**Product**
A fold-endurance tester for book-style foldable phones. It opens and shuts three phones together until their hinges have done a lifetime's folds.

**Who needs it, and why**
- Phone makers' reliability laboratories, which must prove a hinge before launch.
- We build about 20 a year, each ordered by one laboratory for its own phones.

**The test**
- Three stations; any of them may stay empty.
- First phone: 155 mm along the hinge, 76.5 mm wide and 10.4 mm thick when shut, 258 g, hinge torque up to 0.6 N m.
- Later phones: 145 to 165 mm along the hinge, each half 4.5 to 6 mm thick.
- Folding from 0 to 180° at up to 250°/s, with every phone within 1° of the set angle.
- 200,000 folds within one week, running day and night.
- Nothing may touch the inner screen.
- An overrun must not crush a phone.

**The place**
- At most 1,800 mm wide, 900 mm deep (it goes through a door) and 1,900 mm high; at most 170 kg.
- Loaded standing, with the phones 950 to 1,100 mm above the floor.
- Must not tip when someone leans on its top with 250 N.
- Single-phase 220 V, at most 400 W.
- Clean laboratory, 15 to 40 °C.

**Safety**
- Keep hands from moving parts, at the distances of ISO 13855 and ISO 13857.
- Where a finger can still be trapped, at most 140 N (ISO/TS 15066).
- Nothing may drop when the power fails.

**Cost**
- Aim: US$16,000 in parts and labour for each machine.
- No tooling that only a large series would pay back.

## Design

## What the phones ask of the swing

A hinge of 0.6 N m, held 126 mm from its axis, needs 0.6 / 0.126 = 4.8 N. The weights matter more. Three upper halves with holders and hinge torque count as 2 kg at 152 mm: 3.0 N m. The crossbar adds 1.2, the arms 0.9 and the pushers 0.8, so a test asks about 6 N m with the arms level.

A week allows 604,800 / 200,000 = 3.0 s a fold.

## One bar for three phones

All three hinges lie on one line, 110 mm above the table. A crossbar swings about that line and takes every upper half with it.

| Choice | Alternative | Why it loses |
|---|---|---|
| One servo and a common bar | A servo for each phone | Three reducers, brakes and amplifiers work against the cost aim |
| An arm at each end of the bar | One driven arm | 34 N spread over a free 18 mm bar lowers the third pusher 3.7 mm, or 1.4° at 152 mm; 1° is allowed |
| A rod on the phone, held in a fork | A finger that pushes the phone | It pushes one way only; the return needs a finger on the inner screen |
| Feet on outriggers, 740 mm apart | Feet under the posts, 540 mm apart | 132 kg × 9.81 × 0.27 m = 350 N m, against 250 N × 1.66 m = 415 |

The second arm has no motor, but its bearings and channel hold the bar's far end straight. The bar must then twist and bend together, and half of the 6 N m makes the far end lag about 0.26°.

The bar is 18 mm square and 909 mm long. It slides in the arms from 139 to 187 mm radius and is locked with M5 screws.

## Torque from motor to arm

| Link | Gives |
|---|---|
| 200 W servo, 50:1 reducer | 0.64 × 50 × 0.9 = 29 N m |
| Reducer | 25 N m rated, 50 peak |
| 5 x 5 x 50 key | 40 MPa on its flank at 25 N m |
| Keyless taper bush | 100 N m |
| Two 6204 bearings | An estimated 3 kN on the front one at 50 N m, since the bar's end also twists the arm; static rating about 6.5 kN |

At 250°/s the motor turns at 2,083 of its 3,000 rpm. In a test the amplifier limits torque to 10 N m. The spare 4 N m brings an estimated 0.15 kg m², drive included, to speed in 0.16 s, so a fold and return take 1.8 s.

The reducer is a right-angle one and the motor hangs through the table. In line, its 131 mm would pass through the side guard. A spring-applied brake is to hold the arms when power fails.

## Holding a phone without crushing it

The lower half lies on two ledges between rubber-padded jaws. An M8 screw moves the left jaw, and its thread locks itself. The upper half sits in a small padded vice that touches only its rim and back. A 6 mm rod runs from there between two acetal rollers, free to slide lengthwise.

The fork is a friction joint. Disc springs press it with 39 N on two faces: 39 × 2 × 0.19 = 15 N. It carries the 5 N of a fold. Slipping puts 15 × 0.126 = 1.9 N m on a phone's hinge, or 2.4 with the bar at 187 mm; the laboratory must say whether its phones bear that.

Slip needs room, so the overrun is bounded:
- Past flat, a shock absorber under each arm is solid after 1 + 6 mm at 198 mm radius, or 2.0°. The fork slips 4.5 mm, and the bar would meet the rod only after 6.3.
- Past shut, a bumper has the driven arm at rest by an estimated 4.4°: 9.7 of 16 mm.

With the bar at 187 mm the slips are 5.7 and 12.4 mm, and the rods end short of the bar.

Each absorber takes 3 J; the swing brings about 1.6.

## Putting three hinges on one axis

Each riser slides 2 mm either way on its table screws until the hinge meets a needle on the swing axis. The gauge runs on a fence behind the risers. Dowels set both bearing uprights to their plates, and the plates to the table, whose holes share one zero.

## Pieces for twenty machines a year

Sixty of a station part pay for jigs, not for moulds or dies.

| Pieces | Material | Process | What it asks of the shape |
|---|---|---|---|
| Posts, rails, ties | Aluminium 6063-T6 profile | Sawn, drilled, tapped | Square ends, threads in the cores |
| Table | Aluminium 6061-T6, 15 mm | Routed | All holes from above |
| Guards, roof | Polycarbonate | Routed | Room to expand |
| Risers, beds, jaws, arms, uprights, pushers, holders | Aluminium 6061-T6 | Milled, anodised | Cutter radii in pockets |
| Carriages, forks | Steel C45 | Milled | Few sides to machine |
| Shafts, clamp screws | Steel C45 | Turned; shaft seats ground | Centres, reliefs |
| Clamp nuts, bushes | Phosphor bronze | Milled; turned | Plain block; flanged sleeve |
| Crossbar | Aluminium 6061-T6 bar | Sawn, drilled | Steel inserts for its threads |
| Stop and damper posts | Stainless steel | Turned | Spanner flats |
| Vane, bearing retainers | Stainless steel 304 | Laser-cut | Flat |
| Drive cover, control box, console, front strip | Steel sheet | Laser-cut, bent, powder-coated | Open bends |
| Rollers; pads | Acetal; rubber | Turned; cut | Plain |

Bought: servo, reducer, bearings, linear guides, shock absorbers, light curtains, controls, feet and fasteners.

## Hands, guards and wires

Above the table, panes close the rear, sides and top. One light curtain guards the front and another the bay below. The front beams stand 103 mm from the arms' sweep; in line with the lower curtain they would stand 73, where 100 is the least allowed.

The lowest of them is 82 mm above the table, which would let a hand under. A strip of bent steel on the table therefore rises 110 mm in front of it. The arms pass 128 mm behind the strip, too far for a finger hooked over it. Above the topmost beam the head guard hangs behind the front tie: a hand over that beam meets it 32 mm further in, still 366 mm above the arms.

A trip brakes the arm with peak torque, then removes torque and sets the brake. Curtain 8 ms, relay 5, amplifier 2 and braking 12 make 27 ms.

No wire runs on the swing, so none flexes with it. Field leads leave the box under the table through twelve grommets. The limit sensors straddle a vane on the driven arm and plug into a board under the drive cover.

## Building and servicing

Frame and table come first, then the drive and idler as finished units, lowered on their dowels. Risers, clamps, fence and stops follow. The loaded bar slides into both arms from their open ends. Light curtains, front strip, guards, roof and console close the machine. Later, the drive cover alone comes off to reach the sensor plugs, and a station lifts off after four screws.

## Check against the brief

- Three stations, any empty: met; each has its own clamp and fork, and the third is drawn empty.
- Phone sizes: met. The jaws take 82 to 177 mm, the holders 143 to 170 mm and halves 4.2 to 6.5 mm thick. A half 6 mm thick lifts its hinge 0.9 mm off the axis, about 0.4° at the fork once the finger block is reset, so end angles are taught for each phone.
- 0 to 180° at 250°/s: met by calculation, at 2,083 of 3,000 rpm.
- Within 1°: to be tested. Bar 0.26°, reducer 0.08° and rod play 0.09° make 0.43°.
- 200,000 folds in a week: 4.2 days without dwell; endurance to be tested.
- Inner screen untouched: met. Only rims and backs are held, and on a 4.5 mm half the 4 mm holder pads end 0.5 mm short of the inner face.
- No crushing: to be tested. The slip force depends on friction, and past shut the far arm, which has no bumper, twists the bar and swings on further than the driven one. How far must be worked out for the bar at 187 mm; if the fork's 16 mm don't suffice, that arm needs its own bumper, which isn't in the model yet.
- Size: met, 1,590 x 800 x 1,669 mm with console and feet, of 1,800 x 900 x 1,900.
- Mass: met, 132 kg estimated, of 170.
- Loading height: met, 1,010 mm, between 950 and 1,100.
- Tipping: to be tested. 132 kg × 9.81 × 0.37 m = 479 N m against 415. The rear pane and the control box draw the weight back by an estimated 20 mm, which leaves 453. That is 9% in hand on estimates, so the first machine must be weighed and its top pushed rearward with 250 N before release.
- Supply: 220 V × 1.8 A = 396 W, a thin margin; to be tested.
- 40 °C: to be tested for the electronics in their vented box. The rear pane outgrows the frame by 1 mm and has 3.
- ISO 13855 and 13857: to be tested. While the arm stops, a hand covers 2 m/s × 27 ms = 54 mm, so the least distance of 100 mm applies, and the beams stand 103 from the arms' sweep. The stopping time must be measured before release; 100 mm at 2 m/s allows 50 ms. A 14 mm rod must also trip the curtain all along the front strip and the head guard, whose faces could mirror a beam past it.
- Finger force: to be tested. At the bumper the drive's 10 N m and 4 of weight make 14 / 0.19 = 74 N, but a nip closer than 100 mm to the axis would pass 140, and braking torque is not limited to 10 N m. Such nips are allowable only because curtain and strip keep fingers out while the arm is driven, which the tests of the curtain must confirm.
- Power failure: not shown. The arms ask up to 6 / 50 = 0.12 N m of the brake; its holding torque, and how far they sink while it closes, must be worked out from its data sheet.
- Cost: not costed; parts and labour must be added up against the US$16,000. No large-series tooling is needed.

One more limit: the riser slots suit halves within 2 mm of 76.5 mm wide. Other widths are missed: they need another front stop, which the model doesn't have. Its length would be 102 mm less the half's width; past 28 mm it would also meet the fixed jaw's ledge and need a narrower nose. The laboratory must first name the widths.

design.py (build123d, millimetres) builds the pieces and their assembly, and ends with product, the parts list, where each made piece names the folder of its shop programs. Its other words: bodies: what moves as one, the first standing still; joins: how the copies of a body hold; joints: a tree, each at 0 in the pose drawn; stops: copies that meet at the end of a range; loops: pins that close a linkage; couples: gears, screws, belts and cables; cables: drawn only; order: each copy with the way it comes from, and how far; show: about six seconds of the product at work; along: threaded on before the wire is fixed; yearly: how many are made in a year; spec: the ratings, loads, sizes and flows of such a product; drives: what moves each axis; tools: tool points with their payload; unit: two parts of one bought reducer or screw. Part 1 of 4:

FILE: design.py
"""Three-station fold-endurance tester for foldable phones: one servo swings a crossbar about the phones' common hinge line."""

import functools
import math

from build123d import *


UP, DOWN, RIGHT, LEFT, REAR, FRONT = (0, 0, 1), (0, 0, -1), (1, 0, 0), (-1, 0, 0), (0, 1, 0), (0, -1, 0)
ON_FLOOR, HANGING = (Align.CENTER, Align.CENTER, Align.MIN), (Align.CENTER, Align.CENTER, Align.MAX)


def both(size):
    return (-size, size)


def grid(xs, ys):
    return [(x, y) for x in xs for y in ys]


def level(points, z):
    return [(x, y, z) for x, y in points]


def across(x, points):
    return [(x, y, z) for y, z in points]


def shifted(points, dx, dy=0):
    return [(x + dx, y + dy) for x, y in points]


def circle(d, count, start=0):
    angles = [math.radians(start + 360 * k / count) for k in range(count)]
    return [(d / 2 * math.cos(a), d / 2 * math.sin(a)) for a in angles]


# Metric screws
PITCH = {3: 0.5, 4: 0.7, 5: 0.8, 6: 1.0, 8: 1.25, 12: 1.75}
CLEARANCE = {3: 3.4, 4: 4.5, 5: 5.5, 6: 6.6, 8: 9}
COUNTERBORE = {3: 6, 4: 7.5, 5: 9.5, 6: 11, 8: 14}
PILOT_PITCHES = 2.5  # a blind tapped hole is drilled so much deeper
REAM_STOCK, REAM_RELIEF = 0.2, 1
LEAD_IN = 0.5

# Frame, of 30-series slotted profile
CELL, SLOT_W, SLOT_LIP, SLOT_ROOM, SLOT_SHOULDER, SLOT_DEPTH, CORE_D, PROFILE_R = 30, 8.2, 2.2, 16.5, 4.7, 9, 6.8, 2
TABLE_Z = 900
SPAN_X = 1200  # between the posts
SPAN_Y = 480
POST_X, POST_Y = SPAN_X / 2 + 1.5 * CELL, SPAN_Y / 2 + CELL
RAIL_Y, TIE_X = POST_Y + CELL / 2, POST_X + CELL
FOOT_H, FOOT_PLATE_T, FOOT_SINK = 38, 14, 8.5
FOOT_SCREWS = [(-CELL, -CELL / 2), (CELL, CELL / 2)]
OUTRIGGER, OUTRIGGER_R = 100, 30  # the feet stand 740 apart: 250 N at the top (415 N m) meets 479 N m of weight
POST_Z = FOOT_H + FOOT_PLATE_T
OPENING_H = 730  # from the table to the top ties
TABLE_T = 15
LOW_RAIL_Z, TABLE_RAIL_Z = 150, TABLE_Z - TABLE_T - CELL
BOX_TIE_Z, SILL_Z, TOP_TIE_Z = TABLE_Z - 400, TABLE_Z + CELL / 2, TABLE_Z + OPENING_H + CELL / 2
POST_L = TOP_TIE_Z + CELL / 2 - POST_Z
END_TAP, KEY_HOLE_D, CAP_RIBS = 22, 7, 0.1
RAIL_CORES = [z + dz - POST_Z for z in (LOW_RAIL_Z, TABLE_RAIL_Z) for dz in both(CELL / 2)]
KEY_HOLES_X = grid([-CELL / 2], RAIL_CORES + [BOX_TIE_Z - POST_Z, TOP_TIE_Z - POST_Z])
KEY_HOLES_Y = grid([0], RAIL_CORES) + grid(both(CELL), [SILL_Z - POST_Z, TOP_TIE_Z - POST_Z])
GUARD_T, GUARD_LAP, GUARD_CORNER = 8, 7.5, 10  # the panes end short of the slots' floors, so that they can expand
GROOVE_DEPTH = 6  # the rear guard's foot stands in a groove of the table, as wide as the frame's slots
GUARD_NOTCH, GUARD_NOTCH_R = (26, 16), 6.5  # it bridges the table's screws there, whose seats lie below the groove
REAR_GUARD = (SPAN_X + 2 * GUARD_LAP, GROOVE_DEPTH + OPENING_H + GUARD_LAP)
SIDE_GUARD = (SPAN_Y + 2 * GUARD_LAP, OPENING_H - CELL + SLOT_DEPTH + GUARD_LAP)
ROOF_T, ROOF_HOLE_D, ROOF_WASHER_T, ROOF_Z = 4, 8, 1.6, TOP_TIE_Z + CELL / 2  # wide holes let the pane expand
ROOF_SCREW_X = (-480, 0, 480)
ROOF_SCREWS = grid(ROOF_SCREW_X, both(RAIL_Y)) + grid(both(TIE_X), [0])
HEAD_GUARD, HEAD_GUARD_R = (SPAN_X - 4, 110), 6  # it hangs behind the front tie, and laps the curtain's topmost beams by 32
HEAD_GUARD_SCREWS = grid(ROOF_SCREW_X, [-CELL / 2])
SPARE_NUT_X, SPARE_NUT_L, SLOT_NUT_L, SLOT_NUT_NECK = (546, 558), 10, 16, 7.8  # the spare ones lie in the front rail's slots
CONNECTOR_Z, CONNECTOR_L, CONNECTOR_LEG, CONNECTOR_T = TABLE_Z + 6, 24, 20, 4  # in the right front post's slot

# Swing axis
AXIS_Y, AXIS_H = 7, 110
AXIS_Z = TABLE_Z + AXIS_H
OPEN_ANGLE = 32  # from the shut phone
BAR_RADIUS, BAR_RANGE = 152, (-13, 35)  # at 139 the finger blocks pass the clamp beds by 3

# Phone, 155 x 76.5 x 5.1 a half
PHONE_L, PHONE_W, PHONE_T, PHONE_GAP, PHONE_R, BEZEL = 155, 76.5, 5.1, 0.1, 11, 2.5
PHONE_BACK = PHONE_GAP + PHONE_T
PHONE_CHAMFER, CAMERA_AT, CAMERA_D = 0.6, (63, -64), 4.5
PHONE_X = 15.5  # from the middle of its station
LOADED = 2

# Risers
STATIONS, STATION_PITCH, FIRST_STATION_X = 3, 274, 284
STATION_X = [FIRST_STATION_X - k * STATION_PITCH for k in range(STATIONS)]
MIDDLE_X = sum(STATION_X) / STATIONS
STATION_Y = AXIS_Y - 52
RISER_L, RISER_W, BASE_T, WALL_T, WALL_H, TOP_T = 220, 100, 12, 10, 49, 10
RISER_H = BASE_T + WALL_H + TOP_T
WALL_X, WALL_SCREW_Y, WALL_GRIP, WALL_TAP = (RISER_L - WALL_T) / 2, 30, 5.5, 12
WALL_SCREWS = grid(both(WALL_X), both(WALL_SCREW_Y))
RISER_SCREWS, RISER_SLOT, RISER_SINK = grid(both(77), both(38)), 4, 5.5
RISER_DOWEL_D, RISER_DOWEL_HOLES = 5, grid(both(77), both(4))  # left open: the slots set each hinge on the swing axis

# Clamps
SCREW_PLATE_T, SCREW_PLATE_H, STOP_PLATE_T, STOP_PLATE_H, PLATE_CHAMFER = 12, 26.5, 8, 30.5, 0.8
BED_L, BED_T, BED_X = RISER_L - SCREW_PLATE_T - STOP_PLATE_T, 8, (SCREW_PLATE_T - STOP_PLATE_T) / 2
BED_SCREWS, BED_SINK = grid((-85, 40), both(16)), 4.5
BED_HOLES, BED_HOLE_D = grid((0, 25, 50), both(8)) + [(38, 0)], 4  # left open
BED_END_SCREWS, BED_END_TAP, M3_SINK = grid(both(26), [BED_T / 2]), 9, 3.5
BED_Z = RISER_H + BED_T
GUIDE_Y, GUIDE_L, GUIDE_W, GUIDE_H, GUIDE_PITCH, GUIDE_SINK = 32, 195, 12, 8, 25, 4.5  # MGN12 rail
GUIDE_HOLES = [(k - 3.5) * GUIDE_PITCH for k in range(8)]
GUIDE_SCREWS = grid([GUIDE_HOLES[k] for k in (0, 2, 5, 7)], both(GUIDE_Y))
BLOCK_L, BLOCK_W, BLOCK_H, BLOCK_HOLES = 45.4, 27, 13, grid(both(10), both(10))  # MGN12H block
BLOCK_SCREWS = [p for y in both(GUIDE_Y) for p in shifted(BLOCK_HOLES, 0, y)]
CARRIAGE_T, RECESS_H, RECESS_W, BLOCK_SINK = 10, 3, 2 * GUIDE_Y + BLOCK_W + 0.5, 4
CARRIAGE_Z = BED_Z + BLOCK_H - RECESS_H
JAW_Z = CARRIAGE_Z + CARRIAGE_T
MOVING_X, MOVING_ENDS = -47, (-25, 18)
FIXED_X, FIXED_ENDS = 72, (-16, 30)
ANCHOR_SCREWS = grid(both(10), [(CARRIAGE_T + RECESS_H) / 2])
JAW_H, LEDGE_H, JAW_SINK = 9, AXIS_H - PHONE_BACK - JAW_Z, 5.5
MOVING_WALL, MOVING_LEDGE, FIXED_WALL, FRONT_LEDGE = 9, 9.5, 8, 3
FIXED_LEDGE, LEDGE_STEP_Y, LEDGE_STEP_R = 9, -20, 3.5  # behind the front stop the ledge is widened, to seat the phone 8 deep
MOVING_JAW_X, FIXED_JAW_X = MOVING_ENDS[0] + MOVING_WALL / 2, FIXED_ENDS[1] - FIXED_WALL / 2
JAW_SCREWS, JAW_DOWELS, JAW_DOWEL_D = grid([0], (-20, 34)), grid([0], (-37, 43)), 3
NOTCH_Y, NOTCH_W, NOTCH_H = 19, 18, 4
PAD_L, PAD_H, PAD_T, PAD_SQUEEZED, PAD_Y = 20, 3.2, 1.2, 1, (-2, 40)
STOP_L, STOP_W, STOP_T, STOP_SINK = 34, 25.5, 8, 4.5
STOP_X, STOP_Y = FIXED_ENDS[0] + STOP_L / 2, -RISER_W / 2
STOP_SCREWS, STOP_DOWELS = [(0, 16), (0, 4)], grid(both(10), [16])
SPINDLE_H, SPINDLE_M, JOURNAL_D = 87.5, 8, 6
BUSH_D, BUSH_FLANGE_D, BUSH_FLANGE_T, BUSH_PRESS, RUNNING_PLAY = 10, 13, 1.5, 0.04, 0.05
KNOB_D, KNOB_L, KNOB_PLAY, KNOB_GROOVE, KNOB_SET = 25, 19, 0.1, (10, 1.5, 1), 5  # knurled
JOURNAL_L = KNOB_L + KNOB_PLAY + SCREW_PLATE_T + BUSH_FLANGE_T
COLLAR_D, COLLAR_L, NECK_L, THREAD_L, FLAT_L, FLAT_DEPTH = 11, 3.5, 3, 124, 6, 0.5
COLLAR_X = -RISER_L / 2 + SCREW_PLATE_T + BUSH_FLANGE_T
NUT_L, NUT_W, NUT_H, NUT_X, NUT_LET_IN, NUT_SINK, NUT_TAP = 20, 24, 14, -14, 5, 3.2, 7.5
NUT_SCREWS = grid([0], both(8.5))
NUT_Z = CARRIAGE_Z + NUT_LET_IN - NUT_H
JAW_OPENS = MOVING_X + NUT_X - NUT_L / 2 - COLLAR_X - COLLAR_L
JAW_SHUTS = FIXED_X - MOVING_X - BLOCK_L

# Fence and axis gauge
FENCE_L, FENCE_W, FENCE_H, FENCE_X, FENCE_Y, FENCE_SINK = 800, 10, 30, MIDDLE_X, AXIS_Y + 22, 7
FENCE_SCREWS = grid([(k - 1.5) * 180 for k in range(4)], [0])
GAUGE_X, GAUGE_T, GAUGE_NOSE_R, GAUGE_COLUMN, GAUGE_FILLET, GAUGE_PLAY = 156, 12, 6, (9, 35), 3.5, 0.1
GAUGE_SLOT_H, GAUGE_LOCK_H = FENCE_H + 4, 18
NEEDLE_D, NEEDLE_L, NEEDLE_POINT, NEEDLE_TIP, NEEDLE_TAP = 3, 60, 3.5, 0.6, 7.5

# Arms and crossbar
ARM_ROOT, ARM_REACH, ARM_W, ARM_T, ARM_CHAMFER = 40, 204, 52, 25, 1
ARM_POCKET, ARM_POCKET_W, ARM_POCKET_DEPTH, ARM_POCKET_R = (22, 81), 34, 17, 3.5
BAR_W, BAR_PLAY = 18, 0.1
CHANNEL_START, CHANNEL_DEPTH, CHANNEL_R = 88, 19, 4.5
LOCK_DEPTH, LOCK_SLOT_START = 11, 108
BAR_STOP_R, CHANNEL_FLOOR = BAR_RADIUS + BAR_RANGE[0] - BAR_W / 2 - 3.5, ARM_T - CHANNEL_DEPTH  # an M4 screw's head stops the bar
SCALE_START, SCALE_STEP, SCALE_TICKS, TICK_LONG, TICK_SHORT, TICK_DEPTH = 99, 5, 21, 5, 2.5, 0.2
TICK_W = 1
TICKS = [(SCALE_START + k * SCALE_STEP, TICK_SHORT if k % 2 else TICK_LONG) for k in range(SCALE_TICKS)]
HUB_BORE, HUB_D, HUB_L, HUB_FLANGE_D, HUB_FLANGE_T, HUB_CIRCLE = 16, 32, 18, 35, 4, 25  # keyless taper bush 16 x 32
HUB_SLIT, HUB_SLIT_ANGLE = 1, 150
VANE_R, VANE_EDGE, VANE_T, VANE_NOTCH_R, VANE_TAP = 97, 8, 2, 14, 8
VANE_SCREWS = grid([-30], both(17)) + grid([-4], both(21))
UPRIGHT_X, ARM_GAP = 478, 7
ARM_BACK_X = UPRIGHT_X - ARM_GAP
BAR_L = 2 * (ARM_BACK_X - ARM_T + CHANNEL_DEPTH - 0.5 - MIDDLE_X)
LOCK_X = ARM_BACK_X - ARM_T + LOCK_DEPTH - MIDDLE_X
INSERT_D, INSERT_L, INSERT_PLAY, BAR_PIN_D, LOCK_WASHER_T = 14, 26, 0.1, 3, 1
INSERT_LOCK = BAR_L / 2 - LOCK_X
INSERT_PINS = (INSERT_LOCK + 6, INSERT_LOCK + 13.5)

# Pushers: x along the bar, y toward the swing axis, z square to both
PUSHER_W, PUSHER_H, PUSHER_BACK, PUSHER_FLANGE_T, PUSHER_FLANGE_H, PUSHER_COVER_T = 30, 34, 17, 6, 66, 6
PUSHER_FACE = -(BAR_W + BAR_PLAY) / 2
COVER_SCREWS, COVER_SINK, COVER_TAP = grid(both(11), both(13)), 3.2, 6.5
FINGER_H, FINGER_T, FINGER_SCREWS, FINGER_TAP, FINGER_TRAVEL, FINGER_SET = 60, 17, grid(both(7), both(25)), 8, 10, -4
FORK_W, FORK_T, FORK_ENDS, FORK_CHAMFER, FORK_LET_IN, FORK_PLAY, THUMB_Z = 12, 6, (-30, 36), 2, 1, 0.1, -8
# Disc springs press the fork into its groove with 39 N. It carries the 5 N of a fold and slips at about 15 N,
# further than the arm can overrun. Past flat the dampers are solid at 2 degrees: 4.5 mm of slip, 5.7 at the largest radius, and the bar
# meets a rod only at 2.8. Past shut the bumper, struck at full speed, has the arm at rest by 4.4 degrees: 9.7 mm, or 12.4.
FORK_SLIP, SLIP_SPRING_L, SLIP_WASHER_T = (-8, 16), 1.6, 0.8  # past flat, past shut
ROD_D, ROD_L, ROD_H, ROD_OFFSET, ROD_STARTS = 6, 130, 20, 24.5, (34, 16)  # a rod is slid out in its holder to suit the bar's radius
ROLLER_D, ROLLER_L, ROLLER_PIN_D, ROLLER_PIN_L, ROLLER_PLAY = 7, 7.8, 4, 8, 0.1
ROLLER_Z = [ROD_H - FINGER_SET + side * ((ROD_D + ROLLER_D) / 2 + ROLLER_PLAY) for side in (-1, 1)]
FORK_X, FORK_Y = PUSHER_W / 2 - FORK_LET_IN, PUSHER_BACK + FINGER_T / 2
THUMB_D, THUMB_REACH, THUMB_NECK, THUMB_END_D, THUMB_END_L = 7, 10, 4, 4.5, 2
THUMB_SHOULDER_D, THUMB_THREAD, THUMB_RELIEF, THUMB_TAP = 4, 8, (2.3, 1.5), 10  # the shoulder seats in the groove and sets the springs' length
THUMB_L, THUMB_SHOULDER_L = THUMB_REACH - SLIP_WASHER_T - SLIP_SPRING_L, FORK_T + SLIP_WASHER_T + SLIP_SPRING_L
PRESSURE_PAD_D, PRESSURE_PAD_T, KNOB_STUD = 4.8, 2, 20

# Phone holders: a padded vice for halves 143 to 170 long and 4.2 to 6.5 thick, with any rim; its cheek slides on two pins
HOLDER_R, HOLDER_W, HOLDER_TOP, CHEEK_T, CHEEK_L, CHEEK_REACH = 45, 20, 14, 5, 22, 5
HOLDER_LOW = PHONE_BACK - CHEEK_REACH
HOLDER_BOSS_W, HOLDER_BOSS_TOP = 16, ROD_H + 5.5
SADDLE_L, SADDLE_W, SADDLE_T, SADDLE_R = 24, 42, 4, 8.5  # it bears on the phone's back, against the rod's leverage
HOLDER_GRIP = PHONE_L / 2 + PAD_SQUEEZED
# Only the pads meet the rim, and they end short of the thinnest phone's seam; the cheeks pass the lower half by 1.
# The wing screw presses them with 150 N at 0.12 N m, so that the two hold 150 N; over the saddle a fold's 0.39 N m asks 24.
HOLDER_PAD_H = 4
CHEEK_RANGE, WING_L, WING_Z = (-12, 15), 60, (PHONE_BACK + HOLDER_TOP) / 2
CHEEK_PIN_D, CHEEK_PIN_L, CHEEK_PIN_Y, CHEEK_PIN_SEAT, CHEEK_PIN_PLAY = 4, 50, both(6), 12, 0.05
HOLDER_END = CHEEK_L - CHEEK_T - HOLDER_GRIP - CHEEK_RANGE[0]
HOLDER_WALL, HOLDER_POCKET, HOLDER_POCKET_R, HOLDER_POCKET_DEPTH = 12, (28, 17), 3, 7  # pins and wing screw run on into the pocket
HOLDER_POCKET_X = HOLDER_END + HOLDER_WALL + HOLDER_POCKET[0] / 2
SPARE_HOLDER_AT = (-350, -170)  # the empty station's holder lies on the table, wound shut

# Drive and idler pedestals: x runs outward from the upright's face
PEDESTAL_W, PEDESTAL_H, UPRIGHT_T, BRACKET_T = 104, 166, 12, 8
PLATE_L, PLATE_T, PLATE_TAP = 60, 12, 11
PLATE_X = UPRIGHT_T + PLATE_L / 2
PLATE_END_SCREWS, UPRIGHT_SINK = grid(both(44), [PLATE_T / 2]), 5.5
PEDESTAL_SCREWS = PLATE_END_SCREWS + [(y, PEDESTAL_H - z) for y, z in PLATE_END_SCREWS]
PLATE_BOLTS, PLATE_DOWELS, PLATE_DOWEL_D = grid(both(20), both(32)), grid([0], both(32)), 6
UPRIGHT_DOWELS, UPRIGHT_DOWEL_D, UPRIGHT_REAM = grid(both(25), [PLATE_T / 2]), 4, 7  # they put both bores on one line
GUSSET_T, GUSSET_H, GUSSET_LIFT, GUSSET_R = 4, 105, 0.5, 3  # two brace the idler's upright
GUSSET_PLATE_X, GUSSET_UPRIGHT_Z = both(8), (35, 95)
GUSSET_SCREWS = grid([PLATE_X + x for x in GUSSET_PLATE_X], [PLATE_T / 2]) + grid([UPRIGHT_T / 2], GUSSET_UPRIGHT_Z)
BEARING_BORE, BEARING_D, BEARING_W, BEARING_RING = 20, 47, 14, 28.6  # 6204
BEARING_Z = (2, 22)
HOUSING_L = BEARING_Z[1] + BEARING_W
SPIGOT_D, SPIGOT_PLAY, FLANGE_D, FLANGE_T, HOUSING_D, LIP_D = 58, 0.04, 84, 8, 64, 41
FLANGE_SCREWS, RETAINER_SCREWS = grid(both(26), both(26)), circle(56, 4)
RETAINER_W, RETAINER_R, RETAINER_T, RETAINER_TAP = 52, 6, 3, 9
SHAFT_START, SHAFT_STEP, SHAFT_COLLAR_D, SHAFT_PRESS = -ARM_GAP - ARM_T - HUB_FLANGE_T, -2, 26, 0.01
SHAFT_SHOULDER = SHAFT_START + HUB_FLANGE_T + HUB_L  # the taper bush butts here, which sets the arms' spacing
LOCKNUT_L, LOCKNUT_PITCH, SHAFT_RELIEF = 6, 1, (18.4, 2)  # KM4 locknut, M20 x 1
SHAFT_THREAD_END = HOUSING_L + LOCKNUT_L + 1
STUB_D, STUB_PLAY, STUB_END = 14, 0.02, 135  # it runs into the reducer's hollow shaft
KEY_W, KEY_L, KEY_DEPTH, KEY_Z = 5, 50, 3, 106  # DIN 6885 key, 5 x 5: 40 MPa on its flank at 25 N m, 80 at 50
BRACKET_X = UPRIGHT_T + PLATE_L
MOTOR_W, MOTOR_PILOT_D, MOTOR_SCREWS, MOTOR_FLANGE_T = 60, 50, circle(70, 4, 45), 8  # 60 mm servo flange: 50 pilot, M5 on a 70 circle
GEAR_W, GEAR_DROP, GEAR_RATIO = 70, 105, 50
GEAR_PILOT_D, GEAR_SCREWS = MOTOR_PILOT_D, MOTOR_SCREWS  # the reducer's output face is the same standard flange
GEAR_FACE = GEAR_W / 2
GEAR_X = BRACKET_X + BRACKET_T + GEAR_FACE
MOTOR_L, BRAKE_L, ENCODER_L, MOTOR_SOCKET = 70, 36, 25, (40, 11)
SENSOR_Y, SENSOR_SLOT = 7.5, 3  # a beam clears 0.3 degrees past shut or flat, and the slots trim that by 0.9 either way
SENSOR_SCREWS, SENSOR_TAB_L, SENSOR_TAB_T, SENSOR_LEAD_D = grid((-20, -12), [0]), 24, 4, 2.5  # the lead leaves the tab's end
VANE_X = ARM_BACK_X + VANE_T / 2
BOARD_L, BOARD_W, BOARD_T, BOARD_HOLES, BOARD_HOLE_D, STANDOFF_L = 56, 44, 1.6, grid(both(24), both(18)), 3.2, 8
SENSOR_PLUG_X, LIMIT_PLUG_X, BOARD_PLUG_H, STANDOFF_TAP = (-13, -1), 12, 5, 8  # all three sockets face the pedestal's open rear
STOP_POST_X, STOP_POST_Y, STOP_POST_D, STOP_POST_H, STOP_POST_STUD, STOP_POST_RELIEF = 459, 190, 10, 61, 8, (4.6, 2)
STOP_POST_FLATS, STOP_POST_AF, BUMPER_D, BUMPER_H, BUMPER_TAP = (9, 19), 8, 12, 14, 10
# A shock absorber stands under each flat arm, beyond the lock screws' reach. It is screwed up to 1 mm from the arm and locked;
# its 6 mm stroke takes 3 J, where the swing at full speed with its drive and weight brings 1.6, and ends on a steel stop.
DAMPER_R, DAMPER_GAP, DAMPER_STROKE, DAMPER_BUTTON, DAMPER_ROD_D = 198, 1, 6, (8, 3), 3
DAMPER_M, DAMPER_PITCH, DAMPER_L, DAMPER_NUT = 10, 1, 42, (16, 5)  # M10 x 1 body
DAMPER_TOP = AXIS_H - ARM_W / 2 - DAMPER_GAP - DAMPER_STROKE - DAMPER_BUTTON[1]
DAMPER_POST_D, DAMPER_POST_H, DAMPER_POST_AF, DAMPER_TAP = 18, 56, 16, 30  # 5 mm of setting either way

# Sheet metal and drive cover
SHEET_T, BEND_R = 1.5, 1.5
BEND_OUT = BEND_R + SHEET_T
HOOD_X, HOOD_L, HOOD_W, HOOD_H = UPRIGHT_X - SHEET_T, 182.5, 158, 172
HOOD_RETURN, HOOD_RETURN_LOW, HOOD_STEP_H, HOOD_LIP, HOOD_SEAM = 26, 17, 82, 9.5, 0.5
HOOD_FOOT, HOOD_FOOT_W, HOOD_FOOT_R = (28.5, 178.5), 20, 3
HOOD_SCREWS = grid((38.5, 172.5), both(HOOD_W / 2 + 12))

# Controls
BOX_X, BOX_W, BOX_H, BOX_D, BOX_LIP = 100, 500, 400, 220, 20  # 77 free before the amplifier's sockets
BOX_Z = (TABLE_RAIL_Z - CELL / 2 + BOX_TIE_Z) / 2
BOX_MOUNTS, LID_SCREWS = grid(both(200), both(BOX_Z - BOX_TIE_Z)), grid(both(230), both(BOX_H / 2 - 11))
DIN_X, DIN_Z, DIN_L, DIN_H, CLINCH_D = -45, 40, 380, 7.5, 5.4  # EN 60715 rail, 35 x 7.5
DIN_SCREWS = grid([DIN_X + x for x in both(DIN_L / 2 - 10)], [DIN_Z])
AMP_X, AMP_SIZE = 200, (45, 150, 135)
AMP_SOCKET, AMP_SOCKET_KEY, AMP_PLUG_WALL, AMP_PLUG_L = (18, 16, 6), 3, 2, 35
AMP_PLUG_GRIP, AMP_PLUG_LEAD_IN = 0.04, 0.5  # the plug's shell is this much smaller than its socket
AMP_SOCKETS = {name: 24 * (k - 2.5) for k, name in enumerate(("mains", "motor", "encoder", "limits", "control", "safety"))}
AMP_SCREWS = grid([AMP_X], [DIN_Z + z for z in both(AMP_SIZE[1] / 2 + 7)])
EARTH_AT, EARTH_D = (-150, -120), 4
GLAND_AT, GLAND_HOLE, GLAND_THREAD = (-200, -55), 16.5, 8
ENTRY_AT, ENTRY_WINDOW, ENTRY_SCREW_X, ENTRY_T, ENTRY_PITCH, ENTRY_HOLES = (90, -35), (200, 24), 112, 10, 16, 12
ENTRY_SCREWS = shifted(grid(both(ENTRY_SCREW_X), [0]), *ENTRY_AT)
LID_PLAY, BUTTON_HOLE = 1.5, 22.5  # IEC 60947-5-1 panel hole
VENT_L, VENT_W, VENTS = 90, 4, [side * (90 + 10 * k) for side in (-1, 1) for k in range(7)]
CONSOLE_Z, CONSOLE_W, CONSOLE_H, CONSOLE_T, CONSOLE_FOOT, CONSOLE_R = 1400, 340, 210, 5, 36, 5
CONSOLE_SCREWS, CONSOLE_CORNER, WINDOW_R = grid(both(130), [20]), 8, 3
SCREEN_AT, SCREEN_WINDOW, SCREEN_BEZEL_T = (-40, 115), (192, 130), 6
SCREEN_SCREWS = shifted(grid(both(104), both(72)), *SCREEN_AT)
LANE, TERMINAL_DEPTH = 8, 35
MAINS_PLUG_D = 36  # CEE 7/7 mains plug
STOP_BUTTON_AT, RESET_BUTTON_AT, RELEASE_BUTTON_AT = BUTTONS = grid([122], (165, 90, 48))
BACK_W, BACK_Z, BACK_D, BACK_LIP = 304, (22, 204), 90, 18  # the console's back cover
BACK_SCREWS = grid(both(BACK_W / 2 + 11), (45, 180))
CONSOLE_LEADS, CONSOLE_GLAND_Y, CONSOLE_GLAND_HOLE = (SCREEN_AT, STOP_BUTTON_AT, RESET_BUTTON_AT), 76, 12.5
CONSOLE_GLANDS = [(CONSOLE_GLAND_Y, z) for _, z in CONSOLE_LEADS]
DIN_UNITS = {"breaker": (-215, 36, 85, 70), "filter": (-170, 45, 90, 70), "supply": (-123, 40, 90, 100), "terminals": (-64, 70, 60, 45),
             "plc": (25, 100, 90, 75), "safety": (101, 45, 100, 115), "relay": (135, 16, 80, 70)}  # x, width, height, depth
TERMINAL_ROWS = {"terminals": (5, 2), "safety": (5, 2)}  # pitch, and rows at either end
ISOLATOR_Z, ISOLATOR_SIZE, ISOLATOR_LUG_T, ISOLATOR_SCREWS = 1100, (80, 110, 65), 4, grid([0], both(65))  # on the right front post, under the console
ISOLATOR_GLANDS = [(x, -ISOLATOR_SIZE[1] / 2, 35) for x in (22, -22)]
CLIP_Z, CLIP_REACH, CLIP_W, CLIP_H = (600, 1000), 52, 10, 9

# Light curtains
CURTAIN_X, CURTAIN_W, CURTAIN_D, CAP_H = 577.5, 25, 31, 10
UPPER_CURTAIN_L, LOWER_CURTAIN_L = 620, 470
UPPER_CURTAIN_Y, LOWER_CURTAIN_Y = -302, -272  # a slot apart; the upper beams stand 103 from the arms' sweep, where 100 is the least allowed
CURTAIN_SPANS = [(TABLE_Z + 72, UPPER_CURTAIN_L, UPPER_CURTAIN_Y), (TABLE_Z - 140 - LOWER_CURTAIN_L, LOWER_CURTAIN_L, LOWER_CURTAIN_Y)]
CURTAIN_BRACKET_T, CURTAIN_SCREW_DROP = 2, 16
CAP_SCREWS, CAP_SCREW_L, CAP_NOTCH, CAP_NOTCH_Y = grid([0], both(11)), 8, (2, 3, 3), both(9)
KNEE_L, PLUG_TILT, SOCKET_L, PLUG_NUT_L, PLUG_L = 7, 18, 7, 9, 34
PLUG_NUT_D, PLUG_NUT_RIBS, PLUG_NUT_GROOVE = 14.5, 24, 0.7
CURTAIN_LEAD_D, PLUG_TAIL, MARKER_D, MARKER_L = 5, 15, 11, 3
CURTAIN_SLOT_Y = -POST_Y + CELL / 2 - LOWER_CURTAIN_Y
STRIP_L, STRIP_H, STRIP_REACH, STRIP_FOOT = SPAN_X + 12, 110, 28.5, 28  # it clears the upper curtain's brackets by 2, and laps the lowest beams by 28
STRIP_SCREWS = grid([250 * k for k in range(-2, 3)], [18])

# Table
TABLE_L, TABLE_W, NOTCH_PLAY, NOTCH_R = 2 * POST_X + CELL, 2 * RAIL_Y + CELL, 1, 4.5
TABLE_SINK, TABLE_TAP, TABLE_REAM, TABLE_CHAMFER = 7, 9.5, 9, 0.8
LONG_SCREW_X, SIDE_SCREW_Y = (-350, -100, 100, 350), both(150)
TABLE_SCREWS = grid(LONG_SCREW_X, both(RAIL_Y)) + grid(both(POST_X), SIDE_SCREW_Y)
CABLE_HOLES, CABLE_HOLE_D = grid(both(552), [-261]), 30
MOTOR_WINDOW, MOTOR_WINDOW_AT, MOTOR_WINDOW_R = (68, 96), (UPRIGHT_X + GEAR_X, AXIS_Y + 16), 6
PLATE_CENTRES = (UPRIGHT_X + PLATE_X, 2 * MIDDLE_X - UPRIGHT_X - PLATE_X)
STOP_POSTS = [(STOP_POST_X, AXIS_Y - STOP_POST_Y)]
DAMPER_POSTS = grid((STOP_POST_X, 2 * MIDDLE_X - STOP_POST_X), [AXIS_Y + DAMPER_R])
TABLE_TAPS = {3: [p for y in both(SENSOR_Y) for p in shifted(SENSOR_SCREWS, VANE_X, AXIS_Y + y)],
              4: shifted(FENCE_SCREWS, FENCE_X, FENCE_Y) + shifted(HOOD_SCREWS, HOOD_X, AXIS_Y) + shifted(STRIP_SCREWS, 0, -TABLE_W / 2),
              5: [p for x in STATION_X for p in shifted(RISER_SCREWS, x, STATION_Y)],
              6: STOP_POSTS + DAMPER_POSTS}
TABLE_DOWELS = [p for x in PLATE_CENTRES for p in shifted(PLATE_DOWELS, x, AXIS_Y)]
BOND_X = -200  # earth screws of frame and table
TABLE_BOLTS = [p for x in PLATE_CENTRES for p in shifted(PLATE_BOLTS, x, AXIS_Y)]
CARD_X, CARD_L, CARD_H = 460, 145, 52


# Features that many pieces share; each is cut at the current locations, into the face that they lie on

def facing(way, points):
    return [Location(Plane(origin=p, z_dir=way)) for p in points]


def on(way, points):
    return Locations(*facing(way, points))


def bore(d, depth):
    Cylinder(d / 2, depth, align=HANGING, mode=Mode.SUBTRACT)


def blind_tapped(m, depth, fine=None):
    pitch = fine or PITCH[m]
    bore(m, depth)
    bore(m - pitch, depth + PILOT_PITCHES * pitch)


def blind_reamed(d, depth):
    bore(d, depth)
    bore(d - REAM_STOCK, depth + REAM_RELIEF)


def counterbored(m, sink, depth):
    bore(CLEARANCE[m], depth)
    bore(COUNTERBORE[m], sink)


def lead_in(d):
    Cone(d / 2 - LEAD_IN, d / 2 + LEAD_IN, 2 * LEAD_IN, align=HANGING, mode=Mode.SUBTRACT)


def block(xs, ys, zs, mode=Mode.ADD):
    with Locations((min(xs), min(ys), min(zs))):
        Box(*(abs(b - a) for a, b in (xs, ys, zs)), align=Align.MIN, mode=mode)


def round_bar(d, z0, z1, mode=Mode.ADD):
    with Locations((0, 0, z0)):
        Cylinder(d / 2, z1 - z0, align=ON_FLOOR, mode=mode)


def turned(profile):
    """The half section (radius, z) of a round piece."""
    with BuildSketch(Plane.XZ) as half:
        with BuildLine():
            Polyline(*profile, close=True)
        make_face()
    return half.sketch


def folded(plane, points, t, r):
    """The section of a sheet whose middle runs through the points, bent at inside radius r."""
    with BuildSketch(plane) as section:
        with BuildLine():
            FilletPolyline(*points, radius=r + t / 2)
        trace(line_width=t)
    return section.sketch


# Frame

def slotted_section(nx, ny):
    xs, ys = ([(k - (n - 1) / 2) * CELL for k in range(n)] for n in (nx, ny))
    half_slot = [(SLOT_W / 2, 1), (SLOT_W / 2, -SLOT_LIP), (SLOT_ROOM / 2, -SLOT_LIP), (SLOT_ROOM / 2, -SLOT_SHOULDER), (SLOT_W / 2, -SLOT_DEPTH)]
    slot = [(-x, y) for x, y in half_slot] + half_slot[::-1]
    quarter_void = [(12.8, 4.5), (8.9, 4.5), (4.4, 9)]
    half_void = quarter_void + [(-x, y) for x, y in quarter_void[::-1]]
    void = half_void + [(-x, -y) for x, y in half_void]
    mid_xs, mid_ys = [x + CELL / 2 for x in xs[:-1]], [y + CELL / 2 for y in ys[:-1]]
    with BuildSketch() as section:
        RectangleRounded(nx * CELL, ny * CELL, PROFILE_R)
        mouths = [Location((x, side * ny * CELL / 2), 90 - 90 * side) for x in xs for side in (-1, 1)]
        mouths += [Location((side * nx * CELL / 2, y), -90 * side) for y in ys for side in (-1, 1)]
        with Locations(*mouths):
            Polygon(*slot, align=None, mode=Mode.SUBTRACT)
        with Locations(*grid(xs, ys)):
            Circle(CORE_D / 2, mode=Mode.SUBTRACT)
        for places, angle in ((grid(xs, mid_ys), 0), (grid(mid_xs, ys), 90)):
            if places:
                with Locations(*places):
                    Polygon(*void, align=None, rotation=angle, mode=Mode.SUBTRACT)
        if mid_xs and mid_ys:
            with Locations(*grid(mid_xs, mid_ys)):
                Rectangle(CELL / 2, CELL / 2, mode=Mode.SUBTRACT)
    return section.sketch


def cores(cells):
    return grid([0], [(k - (cells - 1) / 2) * CELL for k in range(cells)])


def slotted_rail(cells, length):
    with BuildPart() as rail:
        extrude(slotted_section(1, cells), amount=length, dir=UP)
        with on(DOWN, level(cores(cells), 0)):
            bore(8, END_TAP)
        with on(UP, level(cores(cells), length)):
            bore(8, END_TAP)
    return rail.part


def make_long_rail():
    return slotted_rail(2, SPAN_X)


def make_side_rail():
    return slotted_rail(2, SPAN_Y)


def make_long_tie():
    return slotted_rail(1, SPAN_X)


def make_side_tie():
    return slotted_rail(1, SPAN_Y)


def make_post():
    with BuildPart() as post:
        extrude(slotted_section(3, 2), amount=POST_L, dir=UP)
        with on(DOWN, level(FOOT_SCREWS, 0)):
            bore(8, END_TAP)
        with on(RIGHT, across(1.5 * CELL, KEY_HOLES_X)):  # a key reaches the rails' screws through these
            bore(KEY_HOLE_D, 3 * CELL)
        with on(REAR, [(x, CELL, z) for x, z in KEY_HOLES_Y]):
            bore(KEY_HOLE_D, 2 * CELL)
    return post.part


def foot_plate_outline():
    """Corners (x, y, radius): the post's end, and an outrigger."""
    side, toe = 1.5 * CELL, -OUTRIGGER - OUTRIGGER_R
    return [(side, CELL, PROFILE_R), (-side, CELL, PROFILE_R), (-side, toe, OUTRIGGER_R), (side, toe, OUTRIGGER_R)]


def make_foot_plate():
    with BuildPart() as plate:
        extrude(rounded_outline(foot_plate_outline()), amount=FOOT_PLATE_T, dir=UP)
        with on(DOWN, level(FOOT_SCREWS, 0)):
            counterbored(8, FOOT_SINK, FOOT_PLATE_T)
        with on(DOWN, [(0, -OUTRIGGER, 0)]):
            bore(12, FOOT_PLATE_T)
    return plate.part


def table_outline(length=TABLE_L):
    """Corners (x, y, radius), anticlockwise; a notch at each post."""
    x0, y0, x1, y1 = SPAN_X / 2 - NOTCH_PLAY, SPAN_Y / 2 - NOTCH_PLAY, length / 2, TABLE_W / 2
    quarter = [(x1, y0, 0), (x0, y0, NOTCH_R), (x0, y1, 0)]
    half = quarter + [(-x, y, r) for x, y, r in quarter[::-1]]
    return half + [(-x, -y, r) for x, y, r in half]


def rounded_outline(corners):
    with BuildSketch() as outline:
        Polygon(*[c[:2] for c in corners], align=None)
        for x, y, r in corners:
            if r:
                fillet(outline.vertices().sort_by_distance((x, y, 0))[0], r)
    return outline.sketch


def make_table():
    with BuildPart() as table:
        extrude(rounded_outline(table_outline()), amount=TABLE_T, dir=DOWN)
        chamfer(table.edges().group_by(Axis.Z)[-1], TABLE_CHAMFER)
        with BuildSketch():
            with Locations(MOTOR_WINDOW_AT):
                RectangleRounded(*MOTOR_WINDOW, MOTOR_WINDOW_R)
            with Locations(*CABLE_HOLES):
                Circle(CABLE_HOLE_D / 2)
        extrude(amount=-TABLE_T, mode=Mode.SUBTRACT)
        with BuildSketch(Plane.YZ):
            half = [(SLOT_W / 2, -GROOVE_DEPTH), (SLOT_W / 2, -LEAD_IN), (SLOT_W / 2 + LEAD_IN, 0)]
            Polygon(*shifted(half + [(-y, z) for y, z in half[::-1]], RAIL_Y), align=None)
        extrude(amount=SPAN_X / 2, both=True, mode=Mode.SUBTRACT)
        with on(UP, level(TABLE_SCREWS, 0)):
            counterbored(6, TABLE_SINK, TABLE_T)
        with on(UP, level(TABLE_BOLTS, 0)):
            bore(CLEARANCE[6], TABLE_T)
        for m, points in TABLE_TAPS.items():
            with on(UP, level(points, 0)):
                blind_tapped(m, TABLE_TAP)
        with on(UP, level(TABLE_DOWELS, 0)):
            blind_reamed(PLATE_DOWEL_D, TABLE_REAM)
        with on(UP, [(BOND_X, FENCE_Y, 0)]):
            bore(6, TABLE_T)
    return table.part


def guard(length, height):
    with BuildPart() as pane:
        Box(length, height, GUARD_T, align=(Align.CENTER, Align.MIN, Align.CENTER))
        chamfer(pane.edges().filter_by(Axis.Z), GUARD_CORNER)  # clears the screw heads in the posts' slots
    return pane.part


GUARD_NOTCHES = grid(LONG_SCREW_X, [GROOVE_DEPTH - GUARD_NOTCH[1] / 2])


def make_rear_guard():
    with BuildPart() as pane:
        add(guard(*REAR_GUARD))
        with BuildSketch():
            with Locations(*GUARD_NOTCHES):
                RectangleRounded(*GUARD_NOTCH, GUARD_NOTCH_R)
        extrude(amount=GUARD_T, both=True, mode=Mode.SUBTRACT)
    return pane.part


def make_side_guard():
    return guard(*SIDE_GUARD)


def make_head_guard():
    with BuildPart() as strip:
        with BuildSketch():
            RectangleRounded(*HEAD_GUARD, HEAD_GUARD_R, align=(Align.CENTER, Align.MAX))
            with Locations(*HEAD_GUARD_SCREWS):
                Circle(ROOF_HOLE_D / 2, mode=Mode.SUBTRACT)
        extrude(amount=ROOF_T)
    return strip.part


ROOF_L = 2 * TIE_X + CELL


def make_roof():
    with BuildPart() as roof:
        extrude(rounded_outline(table_outline(ROOF_L)), amount=ROOF_T, dir=UP)
        with on(UP, level(ROOF_SCREWS, ROOF_T)):
            bore(ROOF_HOLE_D, ROOF_T)
    return roof.part


# Stations

def make_riser_base():
    with BuildPart() as base:
        Box(RISER_L, RISER_W, BASE_T, align=ON_FLOOR)
        for width, depth in ((CLEARANCE[5], BASE_T), (COUNTERBORE[5], RISER_SINK)):
            with BuildSketch(Plane.XY.offset(BASE_T)):
                with Locations(*RISER_SCREWS):
                    SlotCenterToCenter(RISER_SLOT, width, rotation=90)
            extrude(amount=-depth, mode=Mode.SUBTRACT)
        with on(UP, level(RISER_DOWEL_HOLES, BASE_T)):
            bore(RISER_DOWEL_D, BASE_T)
        with on(DOWN, level(WALL_SCREWS, 0)):
            counterbored(4, BASE_T - WALL_GRIP, BASE_T)
    return base.part


def make_riser_wall():
    with BuildPart() as wall:
        Box(WALL_T, RISER_W, WALL_H, align=ON_FLOOR)
        for way, z in ((DOWN, 0), (UP, WALL_H)):
            with on(way, level(grid([0], both(WALL_SCREW_Y)), z)):
                blind_tapped(4, WALL_TAP)
    return wall.part


def make_riser_top():
    with BuildPart() as top:
        Box(RISER_L, RISER_W, TOP_T, align=ON_FLOOR)
        with on(UP, level(WALL_SCREWS, TOP_T)):
            counterbored(4, TOP_T - WALL_GRIP, TOP_T)
        with on(UP, level(BED_SCREWS, TOP_T)):
            bore(4, TOP_T)
    return top.part


def make_clamp_bed():
    with BuildPart() as bed:
        block([BED_X + x for x in both(BED_L / 2)], both(RISER_W / 2), (0, BED_T))
        with on(UP, level(BED_SCREWS, BED_T)):
            counterbored(4, BED_SINK, BED_T)
        with on(UP, level(GUIDE_SCREWS, BED_T)):
            bore(3, BED_T)
        with on(UP, level(BED_HOLES, BED_T)):
            bore(BED_HOLE_D, BED_T)
        for way in (LEFT, RIGHT):
            with on(way, across(BED_X + way[0] * BED_L / 2, BED_END_SCREWS)):
                blind_tapped(3, BED_END_TAP)
    return bed.part


def make_screw_plate():
    with BuildPart() as plate:
        block((0, SCREW_PLATE_T), both(RISER_W / 2), (0, SCREW_PLATE_H))
        chamfer(plate.edges().filter_by(Axis.X).group_by(Axis.Z)[-1], PLATE_CHAMFER)
        with on(LEFT, across(0, BED_END_SCREWS)):
            counterbored(3, M3_SINK, SCREW_PLATE_T)
        with on(RIGHT, [(SCREW_PLATE_T, 0, SPINDLE_H - RISER_H)]):
            bore(BUSH_D, SCREW_PLATE_T)
            lead_in(BUSH_D)
    return plate.part


STOP_PLATE_SCREWS = BED_END_SCREWS + shifted(ANCHOR_SCREWS, 0, CARRIAGE_Z - RISER_H)


def make_stop_plate():
    with BuildPart() as plate:
        block((-STOP_PLATE_T, 0), both(RISER_W / 2), (0, STOP_PLATE_H))
        chamfer(plate.edges().filter_by(Axis.X).group_by(Axis.Z)[-1], PLATE_CHAMFER)
        with on(RIGHT, across(0, STOP_PLATE_SCREWS)):
            counterbored(3, M3_SINK, STOP_PLATE_T)
    return plate.part


def carriage(ends, jaw_x):
    block(ends, both(RISER_W / 2), (0, CARRIAGE_T))
    block(ends, both(RECESS_W / 2), (0, RECESS_H), Mode.SUBTRACT)
    with on(UP, level(BLOCK_SCREWS, CARRIAGE_T)):
        counterbored(3, BLOCK_SINK, CARRIAGE_T)
    with on(UP, level(shifted(JAW_SCREWS, jaw_x), CARRIAGE_T)):
        bore(3, CARRIAGE_T)
    with on(UP, level(shifted(JAW_DOWELS, jaw_x), CARRIAGE_T)):
        bore(JAW_DOWEL_D, CARRIAGE_T)


NUT_GROOVE_W = NUT_W + 0.2


def make_moving_carriage():
    with BuildPart() as part:
        carriage(MOVING_ENDS, MOVING_JAW_X)
        block(MOVING_ENDS, both(NUT_GROOVE_W / 2), (0, NUT_LET_IN), Mode.SUBTRACT)
        with on(UP, level(shifted(NUT_SCREWS, NUT_X), CARRIAGE_T)):
            counterbored(3, NUT_SINK, CARRIAGE_T)
    return part.part


def make_fixed_carriage():
    with BuildPart() as part:
        carriage(FIXED_ENDS, FIXED_JAW_X)
        with on(UP, level(shifted(STOP_SCREWS, STOP_X, STOP_Y), CARRIAGE_T)):
            bore(3, CARRIAGE_T)
        with on(UP, level(shifted(STOP_DOWELS, STOP_X, STOP_Y), CARRIAGE_T)):
            bore(JAW_DOWEL_D, CARRIAGE_T)
        with on(RIGHT, across(FIXED_ENDS[1], ANCHOR_SCREWS)):
            blind_tapped(3, BED_END_TAP)
    return part.part


def jaw_wall(wall):
    """The wall that grips the phone's edge."""
    with BuildPart() as part:
        Box(wall, RISER_W, JAW_H, align=ON_FLOOR)
        chamfer(part.edges().filter_by(Axis.X).group_by(Axis.Z)[-1], PLATE_CHAMFER)
        with on(UP, level(JAW_SCREWS, JAW_H)):
            counterbored(3, JAW_SINK, JAW_H)
        with on(UP, level(JAW_DOWELS, JAW_H)):
            bore(JAW_DOWEL_D, JAW_H)
    return part.part


def make_moving_jaw():
    with BuildPart() as part:
        add(jaw_wall(MOVING_WALL))
        block((MOVING_WALL / 2, MOVING_WALL / 2 + MOVING_LEDGE), both(RISER_W / 2), (0, LEDGE_H))
        block((-MOVING_WALL, MOVING_WALL + MOVING_LEDGE), [NOTCH_Y + y for y in both(NOTCH_W / 2)], (JAW_H - NOTCH_H, JAW_H), Mode.SUBTRACT)
    return part.part


def fixed_ledge_outline(back=-FIXED_WALL / 2):
    """Corners (x, y, radius); the ledge steps back beside the front stop."""
    wide, narrow, end = -FIXED_WALL / 2 - FIXED_LEDGE, -FIXED_WALL / 2 - FRONT_LEDGE, RISER_W / 2
    return [(back, -end, 0), (back, end, 0), (wide, end, 0), (wide, LEDGE_STEP_Y, 0), (narrow, LEDGE_STEP_Y, LEDGE_STEP_R), (narrow, -end, 0)]


def make_fixed_jaw():
    with BuildPart() as part:
        add(jaw_wall(FIXED_WALL))
        extrude(rounded_outline(fixed_ledge_outline()), amount=LEDGE_H, dir=UP)
    return part.part


def make_front_stop():
    with BuildPart() as stop:
        block(both(STOP_L / 2), (0, STOP_W), (0, STOP_T))
        with on(UP, level(STOP_SCREWS, STOP_T)):
            counterbored(3, STOP_SINK, STOP_T)
        block(both(COUNTERBORE[3] / 2), (0, STOP_SCREWS[1][1]), (STOP_T - STOP_SINK, STOP_T), Mode.SUBTRACT)
        with on(UP, level(STOP_DOWELS, STOP_T)):
            bore(JAW_DOWEL_D, STOP_T)
    return stop.part


def rubber_pad(height):
    with BuildPart() as pad:
        Box(PAD_L, height, PAD_T, align=ON_FLOOR)
    return pad.part


def make_pad():
    return rubber_pad(PAD_H)

def clamp_screw_profile():
    journal, collar, thread, root = (JOURNAL_D - RUNNING_PLAY) / 2, COLLAR_D / 2, SPINDLE_M / 2, JOURNAL_D / 2
    start, end = COLLAR_L + NECK_L, COLLAR_L + NECK_L + THREAD_L
    return [(0, -JOURNAL_L), (journal - LEAD_IN, -JOURNAL_L), (journal, -JOURNAL_L + LEAD_IN), (journal, 0), (collar, 0), (collar, COLLAR_L),
            (root, COLLAR_L), (root, start), (thread, start), (thread, end - 1), (thread - 1, end), (0, end)]


FLAT_Z = -JOURNAL_L + KNOB_L - KNOB_SET
FLAT_X = (JOURNAL_D - RUNNING_PLAY) / 2 - FLAT_DEPTH


def make_clamp_screw():
    with BuildPart() as screw:
        revolve(turned(clamp_screw_profile()), Axis.Z)
        block((FLAT_X, JOURNAL_D), both(JOURNAL_D), [FLAT_Z + z for z in both(FLAT_L / 2)], Mode.SUBTRACT)
    return screw.part


def clamp_bush_profile():
    seat, flange = (BUSH_D + BUSH_PRESS) / 2, BUSH_FLANGE_D / 2
    return [(JOURNAL_D / 2, SCREW_PLATE_T), (seat - LEAD_IN, SCREW_PLATE_T), (seat, SCREW_PLATE_T - 2 * LEAD_IN), (seat, 0), (flange, 0),
            (flange, -BUSH_FLANGE_T), (JOURNAL_D / 2, -BUSH_FLANGE_T)]


def make_clamp_bush():
    with BuildPart() as bush:
        revolve(turned(clamp_bush_profile()), Axis.Z)
    return bush.part


def make_clamp_nut():
    with BuildPart() as nut:
        Box(NUT_L, NUT_W, NUT_H, align=ON_FLOOR)
        with on(LEFT, [(-NUT_L / 2, 0, SPINDLE_H - NUT_Z)]):
            bore(SPINDLE_M, NUT_L)
        with on(UP, level(NUT_SCREWS, NUT_H)):
            blind_tapped(3, NUT_TAP)
    return nut.part


def make_clamp_knob():
    start, width, depth = KNOB_GROOVE
    with BuildPart() as knob:
        round_bar(KNOB_D, 0, KNOB_L)
        chamfer(knob.edges().filter_by(GeomType.CIRCLE), LEAD_IN)
        round_bar(KNOB_D, start, start + width, Mode.SUBTRACT)
        round_bar(KNOB_D - 2 * depth, start, start + width)
        round_bar(JOURNAL_D, 0, KNOB_L, Mode.SUBTRACT)
        with on(RIGHT, [(KNOB_D / 2, 0, KNOB_SET)]):
            bore(4, KNOB_D / 2)
    return knob.part


def make_fence():
    with BuildPart() as fence:
        Box(FENCE_L, FENCE_W, FENCE_H, align=ON_FLOOR)
        with on(UP, level(FENCE_SCREWS, FENCE_H)):
            counterbored(4, FENCE_SINK, FENCE_H)
    return fence.part


def gauge_outline():
    """Corners (y, z, radius) about the swing axis: a column that straddles the fence, and a nose on the axis."""
    (front, rear), r = GAUGE_COLUMN, GAUGE_NOSE_R
    near, far = (FENCE_Y - AXIS_Y + y for y in both((FENCE_W + GAUGE_PLAY) / 2))
    roof = GAUGE_SLOT_H - AXIS_H
    return [(front, -AXIS_H, 0), (near, -AXIS_H, 0), (near, roof, GAUGE_FILLET), (far, roof, GAUGE_FILLET), (far, -AXIS_H, 0), (rear, -AXIS_H, 0),
            (rear, r, 0), (-r, r, r - 1), (-r, -r, r - 1), (front, -r, GAUGE_FILLET)]


def make_gauge_stand():
    with BuildPart() as stand:
        extrude(rounded_outline(gauge_outline()), amount=GAUGE_T / 2, both=True)
        with on(UP, [(0, 0, GAUGE_T / 2)]):
            bore(NEEDLE_D, GAUGE_T)
        with on(LEFT, [(-GAUGE_NOSE_R, 0, 0)]):
            blind_tapped(3, NEEDLE_TAP)
        with on(RIGHT, [(GAUGE_COLUMN[1], GAUGE_LOCK_H - AXIS_H, 0)]):
            bore(4, GAUGE_COLUMN[1] - FENCE_Y + AXIS_Y)
    return stand.part


def needle_profile():
    end, r = NEEDLE_L / 2, (NEEDLE_D - RUNNING_PLAY) / 2
    return [(0, -end), (NEEDLE_TIP / 2, -end), (r, NEEDLE_POINT - end), (r, end - NEEDLE_POINT), (NEEDLE_TIP / 2, end), (0, end)]


def make_gauge_needle():
    with BuildPart() as needle:
        revolve(turned(needle_profile()), Axis.Z)
    return needle.part


# Drive and idler

def make_pedestal_plate():
    with BuildPart() as plate:
        Box(PLATE_L, PEDESTAL_W, PLATE_T, align=ON_FLOOR)
        with on(UP, level(PLATE_BOLTS, PLATE_T)):
            bore(6, PLATE_T)
        with on(UP, level(PLATE_DOWELS, PLATE_T)):
            bore(PLATE_DOWEL_D, PLATE_T)
        with on(UP, level(BOARD_HOLES, PLATE_T)):
            blind_tapped(3, STANDOFF_TAP)
        for way in (LEFT, RIGHT):
            with on(way, across(way[0] * PLATE_L / 2, PLATE_END_SCREWS)):
                blind_tapped(5, PLATE_TAP)
        with on(LEFT, across(-PLATE_L / 2, UPRIGHT_DOWELS)):
            blind_reamed(UPRIGHT_DOWEL_D, UPRIGHT_REAM)
        for way in (FRONT, REAR):
            with on(way, level(grid(GUSSET_PLATE_X, [way[1] * PEDESTAL_W / 2]), PLATE_T / 2)):
                blind_tapped(5, PLATE_TAP)
    return plate.part


def make_upright():
    with BuildPart() as upright:
        block(both(PEDESTAL_W / 2), (0, PEDESTAL_H), (0, UPRIGHT_T))
        with on(UP, [(0, AXIS_H, UPRIGHT_T)]):
            bore(SPIGOT_D, UPRIGHT_T)
            lead_in(SPIGOT_D)
        with on(UP, level(shifted(FLANGE_SCREWS, 0, AXIS_H), UPRIGHT_T)):
            bore(5, UPRIGHT_T)
        with on(DOWN, level(PEDESTAL_SCREWS, 0)):
            counterbored(5, UPRIGHT_SINK, UPRIGHT_T)
        with on(UP, level(UPRIGHT_DOWELS, UPRIGHT_T)):
            blind_reamed(UPRIGHT_DOWEL_D, UPRIGHT_REAM)
        for way in (LEFT, RIGHT):
            with on(way, level(grid([way[0] * PEDESTAL_W / 2], GUSSET_UPRIGHT_Z), UPRIGHT_T / 2)):
                blind_tapped(5, PLATE_TAP)
    return upright.part


def gusset_outline():
    corners = [(0, GUSSET_LIFT), (BRACKET_X, GUSSET_LIFT), (BRACKET_X, PLATE_T), (UPRIGHT_T, GUSSET_H), (0, GUSSET_H)]
    return [(x, z, GUSSET_R) for x, z in corners]


def make_gusset():
    with BuildPart() as gusset:
        extrude(rounded_outline(gusset_outline()), amount=GUSSET_T, dir=UP)
        with on(UP, level(GUSSET_SCREWS, GUSSET_T)):
            bore(CLEARANCE[5], GUSSET_T)
    return gusset.part


def make_reducer_bracket():
    """It has no dowels: the reducer centres itself on the shaft before the bracket's screws are tightened."""
    with BuildPart() as bracket:
        block(both(PEDESTAL_W / 2), (0, PEDESTAL_H), (0, BRACKET_T))
        with on(UP, [(0, AXIS_H, BRACKET_T)]):
            bore(GEAR_PILOT_D, BRACKET_T)
            lead_in(GEAR_PILOT_D)
        with on(UP, level(PEDESTAL_SCREWS + shifted(GEAR_SCREWS, 0, AXIS_H), BRACKET_T)):
            bore(CLEARANCE[5], BRACKET_T)
    return bracket.part


def housing_profile():
    spigot, seat, back = (SPIGOT_D - SPIGOT_PLAY) / 2, BEARING_D / 2, UPRIGHT_T + FLANGE_T
    return [(LIP_D / 2, 0), (spigot - LEAD_IN, 0), (spigot, LEAD_IN), (spigot, UPRIGHT_T), (FLANGE_D / 2, UPRIGHT_T), (FLANGE_D / 2, back),
            (HOUSING_D / 2, back), (HOUSING_D / 2, HOUSING_L), (seat + LEAD_IN, HOUSING_L), (seat, HOUSING_L - LEAD_IN), (seat, BEARING_Z[0]), (LIP_D / 2, BEARING_Z[0])]


def make_bearing_housing():
    with BuildPart() as housing:
        revolve(turned(housing_profile()), Axis.Z)
        with on(UP, level(FLANGE_SCREWS, UPRIGHT_T + FLANGE_T)):
            bore(CLEARANCE[5], FLANGE_T)
        with on(UP, level(RETAINER_SCREWS, HOUSING_L)):
            blind_tapped(4, RETAINER_TAP)
    return housing.part


def make_bearing_retainer():
    with BuildPart() as retainer:
        with BuildSketch():
            RectangleRounded(RETAINER_W, RETAINER_W, RETAINER_R, rotation=45)
            Circle(LIP_D / 2, mode=Mode.SUBTRACT)
            with Locations(*RETAINER_SCREWS):
                Circle(CLEARANCE[4] / 2, mode=Mode.SUBTRACT)
        extrude(amount=RETAINER_T)
    return retainer.part
